We fit out 19-inch server cabinets for data halls. Unused height units let hot exhaust air flow back to the cold aisle, so we need a 1U snap-in blank panel to close them.

1. Volume is 100,000 panels a year. Works cost is to be at most 1.50 euros each, with tooling spread over three years.
2. It must fit racks to IEC 60297:
   - front 482.6 mm wide, unit pitch 44.45 mm;
   - 9.5 mm square holes, 6.35 and 38.1 mm above the bottom of the unit, in columns 465.1 ±1.6 mm apart;
   - clear opening between the rails 450 to 452 mm, rail steel 1.5 to 2.5 mm thick.
3. The units above and below may be occupied and stay in place. With the panel fitted, no more than 3% of the unit's opening may remain open to air.
4. One technician fits and removes it from the front with the rack running. No tools, and nothing loose that could drop into live equipment.
5. Fitting takes a push of at most 30 N at each end. Releasing takes a finger-and-thumb effort of at most 20 N at each end.
6. It stays in place, unbroken, when a hand or a cable presses with 30 N at any point, from the front or from behind.
7. It stands at most 30 mm in front of the rail fronts, for the cabinet door, and reaches at most 20 mm behind them, for cables.
8. Mass is at most 120 g, since panels ship in bulk.
9. Air on either face is at 20 to 40 °C.
10. Flammability is UL 94 V-1 or better. The colour is black, and scratches must not show another colour.

# The design

## What the rack and the hand demand

The hard part is holding and letting go. The panel must resist 30 N from behind, yet come free with 20 N of finger effort. If the push lands near one end, one fastening takes nearly all of it, so each end is designed for 30 N.

The rack also varies. Each hole column can be 0.8 mm off its nominal place, each rail edge moves by 1 mm, and the steel varies by 1 mm. I allow ±0.5 mm on the moulded length.

## Holding on without screws

| Option | At the brief's limits | Result |
|---|---|---|
| Screws and cage nuts | Loose parts above live equipment | Out |
| Split pegs that grip the holes | A grip that resists 30 N also takes 30 N to pull out; the limit is 20 N | Out |
| Hook behind the rail's inner edge, drawn back by a pinch | Holding and release are separate | Chosen |

The rail edge allows a hook 18.6 mm high, where a hole offers only 9.5 mm. The holes are left to four plain pegs, which locate the panel and carry its weight.

## A light front that still resists a push

Steel sheet 1 mm thick weighs 482.6 × 43.65 × 1 mm × 7.85 g/cm³ = 165 g before any flange, over the 120 g limit. Aluminium would be light enough, but needs bending, coating and separate catches, which works against the cost aim. I choose a moulded front.

A solid moulding of this outline would also be too heavy, so the back is hollow behind a 2.5 mm wall. The face is crowned by 3 mm. Top and bottom flanges 8 mm deep, a lengthwise rib and eight cross ribs stiffen it.

With 30 N in the middle of a 450 mm span, the moment is 30 × 450 / 4 = 3,375 N·mm. The section has I ≈ 2,550 mm⁴ and the flange tips lie 10.3 mm from its neutral axis, so the stress is about 14 MPa against a yield of 40 MPa. The middle moves about 10 mm. Without the flanges I falls to about 870 mm⁴ and it would move about 28 mm.

## Pegs that centre the panel before the hooks arrive

The pegs are 8.8 mm high at the root, which leaves 0.35 mm up and down. The panel is 43.65 mm high and has 0.4 mm to each edge of its unit, so it cannot sag into a neighbour.

Sideways, a plain peg 6.5 mm wide would let the panel wander 1.5 mm. A key on each peg's inner side cuts this to 1.05 mm, just what a short panel needs in the widest hole spacing (0.8 + 0.25 mm).

The pegs reach 15 mm back and the hooks 13.5 mm. At that depth the tapered keys hold the panel within 1.3 mm of centre, and the hook's tip starts 1.4 mm inside the rail edge. With hole spacing and panel length both nominal it therefore enters the opening. Holes about 0.6 mm closer let the panel wander nearly 1.6 mm, and a panel 0.5 mm long wanders about 1.5 mm with its hooks 0.25 mm further out. In a 450 mm opening a hook may then land on the rail and need a nudge toward the middle; a horn's tip that starts further in would avoid this.

## A loop that is grip, spring and latch

Each end has a U-shaped loop standing in a pocket. Its inner leg is held by a foot, which rocks a little as the loop closes. Its outer leg ends in a pad that slides on the pocket floor. A neck through a window joins the pad to a bolt behind the floor, and the bolt carries the hook.

- **Travel.** The hook reaches 2.8 mm past the edge of a 450 mm opening, and the bolt travels 3.4 mm. With both drawn back, the hooks span 448.8 mm. In a 450 mm opening, a panel that sits hard against one rail must therefore be moved 0.4 mm back toward the middle before it comes free. On a panel 0.5 mm long, grown another 0.7 mm against the rack at 40 °C, they span 450.0 mm. That leaves no room, so the bolt needs more travel.
- **Rail thickness.** A 45° wedge takes up thinner rails. Under a pull the steel slides along it to a square catch 1.2 mm wide, which does not push the hook open. In a 452 mm opening with the panel pushed 1.05 mm aside, 0.75 mm of overlap remains; holes 0.45 mm closer than nominal cut this to about 0.5 mm, and a panel 0.5 mm short in holes 0.95 mm closer cuts it to about 0.3 mm.
- **Tipping.** The hook pulls about 12 mm outside the window's end, so a tail on the bolt bears behind the floor about 12 mm inside it. At 30 N on the hook the tail takes at most about 30 N. Its 1.2 × 18.6 mm section, with a 2 mm lever, sees about 15 MPa. A push from behind on the panel's top or bottom edge near one end asks more: the ear tips about its other edge, and a corner of the hook takes 30 × 43.65 / (21.8 + 9.3) ≈ 42 N. One half of the bolt then carries nearly all of it. If the whole holds 45 N, a half holds only about 22 N.
- **Spring.** The strip is 1.1 × 16.5 mm. Two legs of about 18 mm, 6 mm apart, give about 1.4 mm per newton. Moving 2.8 mm on top of 0.6 mm of preload takes about 2.5 N.
- **Fitting.** The hook's ramp is 20°. With friction of 0.4 on ramp and floor, the push is 2.5 × 0.89 / (1 − 0.4 × 0.89) ≈ 3.5 N. Friction counts twice, so the push climbs steeply on dry plastic.

The loop could be moulded with the panel, but its outline runs across the panel's mould opening and would need slides at both ends. A separate latch needs none, and one shape turned over serves both ends.

## Keeping the air out

The 0.8 mm left to the neighbours is 0.8 × 450 = 360 mm², or 1.8% of the opening. The latch openings in the two pocket floors add up to about 635 mm². Left open, they would bring the total to 5%. The bolt therefore fills the window's height between two cheeks, a shutter closes part of its width, and the tail covers most of the rest. Notch, relief and slits leave at most about 40 mm² at each end, so (360 + 80) / 20,000 = 2.2% stays open.

## Two mouldings, one resin

| Piece | Material | Process | What it asks of the shape |
|---|---|---|---|
| Panel, 1 | Black ABS, V-0, matt | Injection moulding, two-plate mould opening front to back | Ribs of 1.3 mm on a 2.5 mm wall against sink marks; cored pegs; draft; no undercuts; gate on the hidden lower flange |
| Latch, 2 | Same ABS, polished | Injection moulding, two-plate mould opening along the strip's width | One outline along the pull; 0.5° draft from mid height; bolt cored from both sides |

Acetal is a better spring, but common grades do not reach V-1. Colour in the resin removes painting, and scratches stay black. Shrinkage of 0.6% is 2.9 mm over the panel's length, so the mould is tuned until the flanges measure 448 mm.

No parts are bought in, only resin.

## Putting it together

1. Hold a latch on end in front of its pocket and pass the hook through the window, its horn through the notch.
2. Shift the latch toward the panel's end, then swing it down until the lance on its foot and the tail of its bolt click behind the bridge between slot and window.
3. Turn the second latch over and fit it at the other end.
4. Pinch both loops and check that they return.

## Check against the brief

| Need | Verdict |
|---|---|
| 1. Cost | Not costed. Served by two slide-free moulds, one latch shape, one resin, no paint and no bought parts. Resin, moulding, assembly and the moulds' share over 300,000 panels must be added up against 1.50 euros before release |
| 2. Rack fit | Met: 482.6 mm wide; flanges 448 mm; square catch 2.7 mm behind the ears for steel up to 2.5 mm. Hook entry with holes slightly closer than nominal, or with a long panel: may need a nudge, to be tested |
| 3. Neighbours, air | Met: 0.8 mm total gap; about 2% open, of 3% allowed |
| 4. Front access, no tools, nothing loose | Access and tools met: each hand pinches and pulls one loop from the front. Nothing loose: both latches are snapped in; their hold under a pull is to be tested |
| 5. Fitting at most 30 N | To be tested: estimated 3.5 N at a friction of 0.4, 12 N at 0.6 |
| 5. Release at most 20 N | To be tested: estimated 6 to 10 N on the grip, 17 N on its outermost ribs alone |
| 6. 30 N anywhere | Panel in bending: met at 14 MPa. Hooks: not met by estimate; one should hold a central pull of 45 N, but a push on the panel's top or bottom edge near one end loads it off centre and with about 42 N (see the end). Pocket floors, hooks and loops: to be tested |
| 7. Depth | Met: 23.5 mm in front (limit 30), 15 mm behind (limit 20) |
| 8. Mass | Met: about 90 cm³ × 1.1 to 1.2 g/cm³ ≈ 100 to 108 g of the 120 g allowed, depending on the V-0 grade |
| 9. 20 to 40 °C | Pegs: a long panel at 40 °C in the closest holes uses 1.4 of the pegs' 1.5 mm outward play, to be confirmed with the grade's expansion. Hooks: not met; such a panel can't clear a 450 mm opening until the bolt's travel grows |
| 10. Fire, colour | Colour met: black throughout. Fire met only if the V-0 grade bought is listed V-1 or better at 0.9 mm, since draft thins the latch's 1.1 mm walls to about 0.94 mm at their edges; to be confirmed |

Weak spots that stay open:

- The hooks could jam if friction reaches about 0.7 on both rail and floor. The latch mould stays polished, and first samples must settle this; if they come near it, the ramp must be shallower.
- One finger on the outer leg, without the thumb, may free a hook at 2 to 3 N. A stray hand or cable could do the same, but that end comes out only if it is also pulled, or pushed from behind.
- In a 452 mm opening, a 1.5 mm rail has 0.6 mm between steel and wedge, and 1.2 mm at one end if the panel is pushed aside. The panel can rattle there; the buyer has yet to say whether that matters.
- A sideways knock of about 30 N on a loop's nose may reach yield, as may a 40 N pinch on the outermost ribs. Both loads go beyond what the brief asks.
- The pegs' spare play for a long panel in close holes is used up near 45 °C.

Before release, the latch's bolt, neck and pad must be strengthened until a corner of the hook holds 42 N, and fitted samples must withstand 30 N from behind at the panel's top and bottom edges near each end, also at the least overlap of about 0.3 mm. The model that follows still has the weaker bolt, with only 3.4 mm of travel.

design.py (build123d, millimetres) builds the pieces and their assembly, and ends with product, the parts list, where each made piece names the folder of its shop programs. Its other words: bodies: what moves as one, the first standing still; joins: how the copies of a body hold; joints: a tree, each at 0 in the pose drawn; flexible: thin and springy; stops: copies that meet at the end of a range; loops: pins that close a linkage; order: each copy with the way it comes from, and how far; show: about six seconds of the product at work; stands: false if it is held, hung or bolted down; mounted: what a wall, door or bench holds; along: threaded on before the wire is fixed; flexes: a piece that bends as the hinge; part_of: the larger machine; limbs: a latch, tab or flap that bends as part of its piece; yearly: how many are made in a year; spec: the ratings, loads, sizes and flows of such a product; turn: leaves its place by turning; tools: tool points with their payload.

FILE: design.py
"""1U snap-in blanking panel: a moulded panel with a pinch latch at each end."""
from math import cos, radians, tan

from build123d import *


# 19-inch rack to IEC 60297: one unit, square holes of 9.5
WIDTH, HEIGHT = 482.6, 43.65
HOLES_X, HOLES_Z, HOLE = 465.1, 31.75, 9.5
HOLES_SCATTER, MOULD_SCATTER = 1.6, 0.5  # of HOLES_X, and of the panel's length, either way
OPENING = 450  # between the rails, at least

DRAFT, FINE_DRAFT, MATT_DRAFT = 1, 0.5, 3
PLAY, FIT = 0.2, 0.1  # of the latch to each side: in height, and against the pocket's floor
ROOT_R = 0.4

# Panel: y = 0 is the back of the ears, which lies on the rails
WALL, FLOOR = 2.5, 2  # of the face and of the pockets
EDGE, CROWN, EDGE_R = 4, 3, 0.5
END, BEVEL = 4.3, 19  # thickness at the ends, and the angle of their bevel
FLANGE_LENGTH, FLANGE_DEPTH, FLANGE_STEP = OPENING - 2, 8, 0.4  # a long, warm panel still passes between the rails
FLANGE_LEAD, FLANGE_R = 9, 2
GATE_PAD_W, GATE_PAD_DEPTH = 12, 2  # on the lower flange, where the gate is cut off
PEG_W, PEG_H, PEG_LENGTH, PEG_TAPER = 6.5, 8.8, 15, 1.5
PEG_WALL = 1.6  # the pegs are cored
KEY = (HOLE - PEG_W - HOLES_SCATTER - MOULD_SCATTER) / 2  # leaves only the side play that a short panel needs in the widest hole spacing
KEY_LENGTH, KEY_LEAD = 13.5, 1.5  # it centres the panel before the hooks meet the rails
RIB, RIB_BACK, SPINE, RIB_PITCH, RIB_COUNT = 1.3, 7, 380, 44, 8
POCKET_X, POCKET_W, POCKET_H = 206.8, 37, 27.5  # at the floor
POCKET_R, POCKET_DRAFT, POCKET_BLEND, RIM_R = 2.8, 12, 1.2, 0.8
FRONT = EDGE + CROWN

# Latch, drawn as moulded: x = 0 is the thumb face of the fixed leg, y = 0 the pocket's floor
LATCH_X, LATCH_H = 195.5, 16.5
STRIP, LOOP, NOSE_R = 1.1, 21.5, 3.2
LEG_ROOT = 1.6  # the fixed leg thickens toward its foot
LEG_X, LEG_ANGLE = 12.5, 15  # the finger leg aims at LEG_X on the pad
SWEEP_R, SWEEP_BACK_R = 14, 14
PAD_END, PAD, PAD_R = 24.5, 1.8, 3
FOOT_FROM, FOOT_TO, FOOT = -3.2, 6, 1.6
PRELOAD = 0.6  # the foot is drawn so far into the end of its slot; fitted, it stands that much further out and the loop presses
GRIP_R, GRIP_H, GRIP_FROM, GRIP_PITCH, GRIP_COUNT = 0.4, 13, 4, 1.5, 6
BEAD_R, BEAD_AT = 1, 11
BUFFER_AT, BUFFER_GAP, BUFFER_H = 15.5, 1, 8  # a rib that takes a hard pinch once the hook is right back
THIN = 1.1  # wall of lance, lug, shutter and buffer
TONGUE, TONGUE_ANGLE, TONGUE_LENGTH = 1.4, 10, 11
LANCE_ANGLE, BARB, BARB_GAP = 2, 0.9, 0.3  # the tongue doubles back and snaps behind the bridge, by BARB as fitted
ROCK, TOE, TOE_GAP = 12, 1.2, 1.2  # as the loop closes the foot rocks on the bridge's edge, until its toe meets the floor

# Openings in the pocket's floor, from LATCH_X: the foot's slot, its relief and, beyond a bridge, the bolt's window
SLOT_FROM, SLOT_TO, RELIEF_W = FOOT_FROM + PRELOAD, 2.4, 2.5
WINDOW_FROM, WINDOW_TO, WINDOW_H = 8.5, 19.5, 19
CHEEK = 10  # walls above and below the window guide the bolt and close its sides against air
NOTCH_W, NOTCH_H = 3.2, 5.8  # in the bridge: the hook's horn passes it as the latch goes in
OPENINGS = [(SLOT_FROM, SLOT_TO, LATCH_H + 2 * PLAY), (SLOT_FROM, SLOT_FROM + RELIEF_W, WINDOW_H), (WINDOW_FROM, WINDOW_TO, WINDOW_H),
            (WINDOW_FROM - NOTCH_W, WINDOW_TO, NOTCH_H)]

# Bolt, the sliding end of the latch: an arch with the hook at one end, a tail at the other and a neck to the pad between
OVERLAP, TRAVEL = 2.8, 3.4  # the overlap is that in the least opening; the square catch still holds in one of 452 with the panel pushed aside
ARM, ARM_R, NECK_R, HOOK, HEEL = 3.6, 1, 0.7, 2.3, 1.6
CORE, NECK_CORE, CROWN_CORE, WEB = 1.2, 6.5, 8, 1.6  # neck and crown are cored from both sides down to a web
TAIL, TAIL_SEAT, TAIL_ANGLE, TAIL_R = 1.2, 0.9, 19, 5.5  # snaps behind the bridge and keeps a pull from tipping the hook
CATCH, CATCH_W = 2.7, 1.2  # square face for rails to 2.6 thick; from it a 45 degree wedge takes up thinner ones
RAMP, RAMP_W, LAND = 20, 3.2, 0.6  # shallow enough to slide dry while the heel rubs on the floor
ARCH_BACK, HORN, HORN_H = 12, 1.6, NOTCH_H - 4 * PLAY  # beyond the arch the ramp runs on as a narrow horn
LEAD, LEAD_W = 35, 1  # the horn's tip steers the panel; with hole spacing and panel length nominal it reaches further aside than the keys allow
NECK_X, POST_X = WINDOW_TO, OPENING / 2 - LATCH_X  # at rest the neck stops on the window's end
TIP_X, CATCH_Y = POST_X + OVERLAP, FLOOR + CATCH
HEEL_Y, BARB_Y = FLOOR + FIT, FLOOR + BARB_GAP
RAMP_END = CATCH_Y + LAND + RAMP_W / tan(radians(RAMP))
HORN_X, HOOK_BACK = TIP_X - RAMP_W - LEAD_W, RAMP_END + LEAD_W / tan(radians(LEAD))


def slope(angle):
    return tan(radians(angle))


def crowned_bar(inset=0):
    """The panel's front as a solid; with an inset, the hollow behind it."""
    half, reach, apex = HEIGHT / 2 - inset, WIDTH / 2 - inset, FRONT - inset
    edge = apex - CROWN * (2 * half / HEIGHT) ** 2
    end = END + inset * slope(BEVEL) - inset / cos(radians(BEVEL))
    side, corner = half - edge * slope(MATT_DRAFT), reach - end * slope(MATT_DRAFT)
    with BuildPart() as bar:
        with BuildSketch(Plane.YZ) as profile:
            with BuildLine():
                Polyline((-edge, side), (0, half), (0, -half), (-edge, -side))
                ThreePointArc((-edge, -side), (-apex, 0), (-edge, side))
            make_face()
            fillet(profile.vertices().group_by(Axis.X)[0], EDGE_R)
        extrude(amount=WIDTH, both=True)
        with BuildSketch():
            right = [(corner - EDGE / slope(BEVEL), -end - EDGE), (corner, -end), (reach, 0)]
            Polygon(*right, *[(-x, y) for x, y in reversed(right)], align=None)
        extrude(amount=HEIGHT, both=True, mode=Mode.INTERSECT)
    return bar.part


def pockets(wall=0):
    """Both finger pockets as solids; with a wall, the cups behind them."""
    grow = wall * slope(45 - POCKET_DRAFT / 2)
    with BuildPart() as cups:
        with BuildSketch(Plane.XZ.offset(FLOOR - wall)):
            with GridLocations(2 * POCKET_X, 0, 2, 1):
                RectangleRounded(POCKET_W + 2 * grow, POCKET_H + 2 * grow, POCKET_R + grow)
        extrude(amount=FRONT + wall, taper=-POCKET_DRAFT)
        fillet(cups.edges().group_by(Axis.Y)[-1], POCKET_BLEND)
    return cups.part


def front():
    """All that shows of the panel, as a solid: the crowned bar with its pockets."""
    with BuildPart() as block:
        add(crowned_bar())
        add(pockets(), mode=Mode.SUBTRACT)
        crown = block.faces().sort_by(SortBy.AREA).filter_by(GeomType.CYLINDER)[-1]
        fillet([edge for rim in crown.inner_wires() for edge in rim.edges()], RIM_R)
    return block.part


def drafted(outline, fore, aft, angle):
    """An outline on the back of the ears, drawn from y = fore to aft and narrowing to the rear."""
    with BuildPart() as prism:
        with BuildSketch(Plane.XZ.offset(-aft)):
            add(outline)
        extrude(amount=aft - fore)
        draft(prism.faces().filter_by(Axis.Y, reverse=True), Plane.ZX, angle)
    return prism.part


def flange():
    """The top flange; its tapered ends centre the panel between the rails."""
    with BuildPart() as lip:
        with BuildSketch(Plane.XY.offset(HEIGHT / 2 - WALL)):
            Trapezoid(FLANGE_LENGTH, FLANGE_DEPTH, 90 - FLANGE_LEAD, align=(Align.CENTER, Align.MIN))
        extrude(amount=WALL - FLANGE_STEP)
        draft(lip.faces().filter_by(Axis.Z), Plane.ZX, DRAFT)
        fillet(lip.edges().filter_by(Axis.Z).group_by(Axis.Y)[-1], FLANGE_R)
    return lip.part


def peg():
    """A hollow, tapered peg for the 9.5 square hole of the right-hand rail, with its key."""
    solid = drafted(RectangleRounded(PEG_W, PEG_H, 2 * EDGE_R), -FRONT, PEG_LENGTH, PEG_TAPER)
    bore = drafted(RectangleRounded(PEG_W - 2 * PEG_WALL, PEG_H - 2 * PEG_WALL, EDGE_R), -FRONT, PEG_LENGTH, -FINE_DRAFT)
    crest, root = -PEG_W / 2 - KEY, (PEG_WALL - PEG_W) / 2
    with BuildPart() as pin:
        with BuildSketch():
            Polygon((root, -FRONT), (root, KEY_LENGTH + KEY_LEAD), (crest + KEY_LENGTH * slope(DRAFT), KEY_LENGTH),
                    (crest - FRONT * slope(DRAFT), -FRONT), align=None)
        extrude(amount=RIB / 2, both=True)
        draft(pin.faces().filter_by(Axis.Z), Plane.ZX, FINE_DRAFT)
        add(solid)
        add(bore, mode=Mode.SUBTRACT)
    return pin.part


def ribs():
    """A spine from pocket to pocket, crossed by short ribs."""
    with BuildSketch() as grid:
        Rectangle(SPINE, RIB)
        with GridLocations(RIB_PITCH, 0, RIB_COUNT, 1):
            Rectangle(RIB, HEIGHT - WALL)
        fillet(grid.vertices().filter_by_position(Axis.Y, -RIB, RIB), ROOT_R)
    return drafted(grid.sketch, -FRONT, RIB_BACK, FINE_DRAFT)


def make_panel():
    outside, hollow, lip, pin = front(), crowned_bar(WALL), flange(), peg()
    grid, cups, recesses = ribs(), pockets(FLOOR), pockets()
    cheek = Pos(X=LATCH_X + (SLOT_TO + WINDOW_TO) / 2) * drafted(Rectangle(WINDOW_TO - SLOT_TO, RIB), 0, CHEEK, DRAFT)
    openings = [Pos(X=LATCH_X + (x0 + x1) / 2) * drafted(Rectangle(x1 - x0, high), -FRONT, 0, -DRAFT) for x0, x1, high in OPENINGS]
    with BuildPart() as panel:
        # ribs, pocket cups, flanges and pegs, trimmed to the hollow back
        add([grid, cups])
        for turn in (0, 180):
            with Locations(Rot(Y=turn)):
                add(lip)
                with Locations((HOLES_X / 2, 0, -HOLES_Z / 2), (HOLES_X / 2, 0, HOLES_Z / 2)):
                    add(pin)
        with BuildPart(mode=Mode.SUBTRACT):
            Box(WIDTH, HEIGHT, HEIGHT, align=(Align.CENTER, Align.MAX, Align.CENTER))
            add(hollow, mode=Mode.SUBTRACT)
        add(recesses, mode=Mode.SUBTRACT)
        with Locations((0, 0, -HEIGHT / 2)):
            Box(GATE_PAD_W, GATE_PAD_DEPTH, WALL / 2, align=(Align.CENTER, Align.MIN, Align.MIN))
        # crowned front wall
        with BuildPart():
            add(outside)
            add(hollow, mode=Mode.SUBTRACT)
        # slot for each latch's foot, window for its bolt, and the window's cheeks
        with Locations(Rot(), Rot(Y=180)):
            add(openings, mode=Mode.SUBTRACT)
            add([Pos(Z=side * (WINDOW_H + RIB) / 2) * cheek for side in (1, -1)])
    return panel.part


def face_line(x, y, angle):
    """A face through x, y that leans outward by angle toward the rear: gives its point at any depth, or one offset outward of it."""
    return lambda depth, offset=0: (x + (depth - y) * slope(angle) + offset / cos(radians(angle)), depth)


on_leg = face_line(LEG_X, -PAD - FIT, LEG_ANGLE)
on_tongue = face_line(FOOT_FROM, FLOOR / 2, TONGUE_ANGLE)
on_lance = face_line(SLOT_TO - PRELOAD + BARB, BARB_Y, -LANCE_ANGLE)
on_tail = face_line(WINDOW_FROM - TAIL_SEAT, BARB_Y, TAIL_ANGLE)
on_ramp = face_line(TIP_X, CATCH_Y + LAND, -RAMP)


def make_latch():
    pad_y, fork_y, crown_y = -PAD - FIT, TONGUE_LENGTH - TONGUE, ARCH_BACK - ARM
    neck_in, shutter_x, wedge = NECK_X - ARM, WINDOW_FROM + TRAVEL, OVERLAP - CATCH_W
    low = (Align.MIN, Align.MIN)
    with BuildPart() as latch:
        with BuildSketch() as outline:

            def blend(radius, *corners):
                fillet([outline.vertices().sort_by_distance(corner)[0] for corner in corners], radius)

            # spring loop, sweeping out into the pad
            nose, nose_inside = [(0, -LOOP), on_leg(-LOOP)], [on_leg(STRIP - LOOP, -STRIP), (STRIP, STRIP - LOOP)]
            Polygon((0, 0), *nose, on_leg(pad_y), (PAD_END, pad_y), (PAD_END, -FIT), on_leg(-FIT, -STRIP), *nose_inside, (LEG_ROOT, 0), align=None)
            blend(NOSE_R, *nose)
            blend(NOSE_R - STRIP, *nose_inside)
            blend(SWEEP_R, on_leg(pad_y))
            blend(SWEEP_BACK_R, on_leg(-FIT, -STRIP))
            with Locations(on_leg(-BEAD_AT, -STRIP - BEAD_R / 2)):
                Circle(BEAD_R)
            blend(ROOT_R, on_leg(-BEAD_AT - BEAD_R, -STRIP), on_leg(BEAD_R - BEAD_AT, -STRIP))
            # foot with its toe and lug, and the tongue that doubles back as a lance
            with Locations((FOOT_FROM, -FOOT)):
                Rectangle(FOOT_TO - FOOT_FROM, FOOT, align=low)
            with Locations((FOOT_FROM, -TOE_GAP)):
                Rectangle(2 * TOE, THIN, align=(Align.CENTER, Align.MAX))
            with Locations((SLOT_TO - PRELOAD - PLAY, 0)):
                Trapezoid(TONGUE, THIN, 90, 90 - ROCK, align=(Align.MAX, Align.MIN))
            fork, bow = [on_tongue(fork_y, TONGUE), on_lance(fork_y, -THIN)], [on_lance(TONGUE_LENGTH), on_tongue(TONGUE_LENGTH)]
            Polygon((FOOT_FROM, 0), on_tongue(0, TONGUE), *fork, on_lance(BARB_Y, -THIN), on_lance(BARB_Y), *bow, on_tongue(FLOOR / 2), align=None)
            blend(TONGUE, *bow)
            blend(ROOT_R, *fork, (0, -FOOT), (LEG_ROOT, -FOOT), on_tongue(0, TONGUE))
            # bolt: along the inside from the tail's tip round shutter and neck to the heel, then over wedge, catch and ramp
            root, knee = (NECK_X - NECK_R, -FIT), on_ramp(CATCH_Y + 2 * LAND, -HOOK)
            throat = [(neck_in, ARCH_BACK - HOOK), (NECK_X, crown_y), on_ramp(crown_y, -HOOK), knee]
            Polygon(on_tail(BARB_Y), on_tail(BARB_Y, TAIL), on_tail(ARCH_BACK - HOOK, TAIL), throat[0], (neck_in, PLAY + THIN), (shutter_x, PLAY + THIN),
                    (shutter_x, PLAY), (neck_in, PLAY), (neck_in, pad_y), (PAD_END, pad_y), (PAD_END, -FIT), root, (NECK_X, FLOOR - NECK_R),
                    *throat[1:], (POST_X - HEEL, CATCH_Y - LAND), (POST_X - HEEL, HEEL_Y), (POST_X, HEEL_Y), (POST_X, CATCH_Y - wedge),
                    (POST_X + wedge, CATCH_Y), (TIP_X, CATCH_Y), on_ramp(CATCH_Y + LAND), on_ramp(ARCH_BACK), on_tail(ARCH_BACK), align=None)
            blend(TAIL_R, on_tail(ARCH_BACK))
            blend(2 * ARM_R, on_tail(ARCH_BACK - HOOK, TAIL))
            blend(ARM_R, *throat)
            blend(NECK_R, root)
            blend(ROOT_R, (neck_in, PLAY + THIN), (neck_in, PLAY), (neck_in, -PAD / 2))
        extrude(amount=WINDOW_H / 2 - PLAY)
        draft(latch.faces().filter_by(Axis.Z, reverse=True), Plane.XY, FINE_DRAFT)
        # horn on the back of the hook
        with BuildSketch():
            Polygon(on_ramp(ARCH_BACK - THIN), on_ramp(RAMP_END), (HORN_X, HOOK_BACK), (HORN_X - HORN, HOOK_BACK),
                    (HORN_X - HORN, ARCH_BACK - THIN), align=None)
        extrude(amount=HORN_H / 2, taper=FINE_DRAFT)
        # cores in neck and crown
        with BuildSketch(Plane.XY.offset(WEB / 2)):
            with Locations((NECK_X - ARM / 2, crown_y - NECK_CORE / 2)):
                SlotOverall(NECK_CORE, CORE, rotation=90)
            with Locations((NECK_X + CROWN_CORE / 2, crown_y + ARM / 2)):
                SlotOverall(CROWN_CORE, CORE)
        extrude(amount=WINDOW_H / 2, taper=-FINE_DRAFT, mode=Mode.SUBTRACT)
        # only the bolt fills the window's height; loop, pad and foot are lower
        with BuildSketch(Plane.XY.offset(LATCH_H / 2)):
            Rectangle(2 * TIP_X, 2 * LOOP + 1)
            with Locations((FOOT_TO, 2 * PLAY)):
                Rectangle(TIP_X, HOOK_BACK, align=low, mode=Mode.SUBTRACT)
        extrude(amount=WINDOW_H, mode=Mode.SUBTRACT)
        # round corner of the pad
        with BuildSketch(Plane.XZ):
            with Locations((PAD_END - PAD_R, LATCH_H / 2 - PAD_R)):
                Rectangle(PAD_R, PAD_R, align=low)
                Circle(PAD_R, mode=Mode.SUBTRACT)
        extrude(amount=2 * PAD, mode=Mode.SUBTRACT)
        # grip ribs on the finger leg
        with BuildSketch():
            with Locations(*[on_leg(GRIP_FROM - LOOP + i * GRIP_PITCH) for i in range(GRIP_COUNT)]):
                Circle(GRIP_R)
        extrude(amount=GRIP_H / 2, taper=FINE_DRAFT)
        # buffer rib inside the fixed leg
        with BuildSketch():
            with Locations((STRIP / 2, -BUFFER_AT)):
                Rectangle(on_leg(-BUFFER_AT, -STRIP)[0] - BUFFER_GAP - STRIP / 2, THIN, align=low)
        extrude(amount=BUFFER_H / 2, taper=FINE_DRAFT)
        mirror(about=Plane.XY)
    return latch.part


MID = HEIGHT / 2
ENDS = [("right", "Latch-1", 1), ("left", "Latch-2", -1)]
NOSE_BEND, FOOT_BEND = 9.3, 10
FINGER_LEG = [[FOOT_TO + 1, -LOOP - 1, -LATCH_H], [TIP_X + 1, HOOK_BACK + 1, LATCH_H]]


def spot(side, x, y):
    """A point of the latch at that end, in the product."""
    return [side * (LATCH_X + x), y - FLOOR, MID]


product = {
    "name": "1U snap-in blanking panel",
    "yearly": 100000,
    # black flame-retardant ABS, matt on the panel and polished on the latches; the V-0 grade bought must be listed UL 94 V-1 or better at 0.9 mm
    "pieces": {
        "Panel": {"folder": "panel", "material": "ABS V0", "finish": "#48484a plastic"},
        # the latch is a thin-walled spring clip: its loop bends in use, its lance and tail as it goes in
        "Latch": {"folder": "latch", "material": "ABS V0", "finish": "#3c3c3e plastic", "flexible": True},
    },
    "bodies": {"frame": ["Panel-1"], **{f"{end} latch": [copy] for end, copy, _ in ENDS}},
    "joins": [[copy, "Panel-1", "snap"] for _, copy, _ in ENDS],
    # the foot rocks in its slot and the loop bends round its nose; two hinges, at foot and nose
    "joints": [{"name": f"{end} loop", "type": "hinge", "on": "frame", "moves": f"{end} latch", "flexes": copy,
                "at": spot(side, SLOT_TO, 0), "axis": [0, 0, -side], "range": [0, FOOT_BEND]} for end, copy, side in ENDS],
    "limbs": [{"name": f"{end} hook", "of": copy, "box": FINGER_LEG,
               "at": spot(side, NOSE_R, STRIP / 2 - LOOP), "axis": [0, 0, side], "range": [0, NOSE_BEND]} for end, copy, side in ENDS],
    # there is no pin: pad, heel and tail straddle the pocket's floor and slide along it by TRAVEL
    "loops": [{"between": ["frame", f"{end} hook"], "type": "slot", "at": spot(side, PAD_END, 0), "axis": [0, 0, 1], "along": [1, 0, 0]}
              for end, _, side in ENDS],
    # the shutter meets the bridge
    "stops": [{"joint": f"{end} hook", "at": NOSE_BEND, "between": [f"{end} hook", "Panel-1"]} for end, _, _ in ENDS],
    # each hook goes through its window with the latch on end, then the latch is swung down until lance and tail click
    "order": [{"put": ["Panel-1"]},
              *[{"put": [copy], "turn": {"at": spot(side, PAD_END + 0.5, 0), "axis": [0, 0, side], "angle": 90},
                 "path": [[-side * 3.8, 0, 0], [0, -25, 0]]} for _, copy, side in ENDS]],
    "show": [{"move": {"right hook": bend, "left hook": bend}, "seconds": 1.5} for bend in (NOSE_BEND, 0, NOSE_BEND, 0)],
    "stands": False,
    "mounted": ["Panel-1"],  # the rails hold it by its ears, its pegs and the hooks of both latches
    "part_of": "19-inch cabinet",
    "spec": {"size": [WIDTH, LOOP + FLOOR + PEG_LENGTH, HEIGHT], "grams": 100, "mates": [["Panel-1", "rack 19 1U"]],
             # both loops are pinched and pulled together
             "swap": {"pull": [0, -1, 0], "grip": "Latch-1", "release": "right hook", "tools": False}},
}

if __name__ == "__main__":
    panel, latch = make_panel(), make_latch()
    assembly = Compound(children=[
        Location((0, 0, MID)) * panel,  # Panel-1
        Location((LATCH_X, -FLOOR, MID)) * latch,  # Latch-1
        Location((-LATCH_X, -FLOOR, MID), (0, 180, 0)) * latch,  # Latch-2
    ])
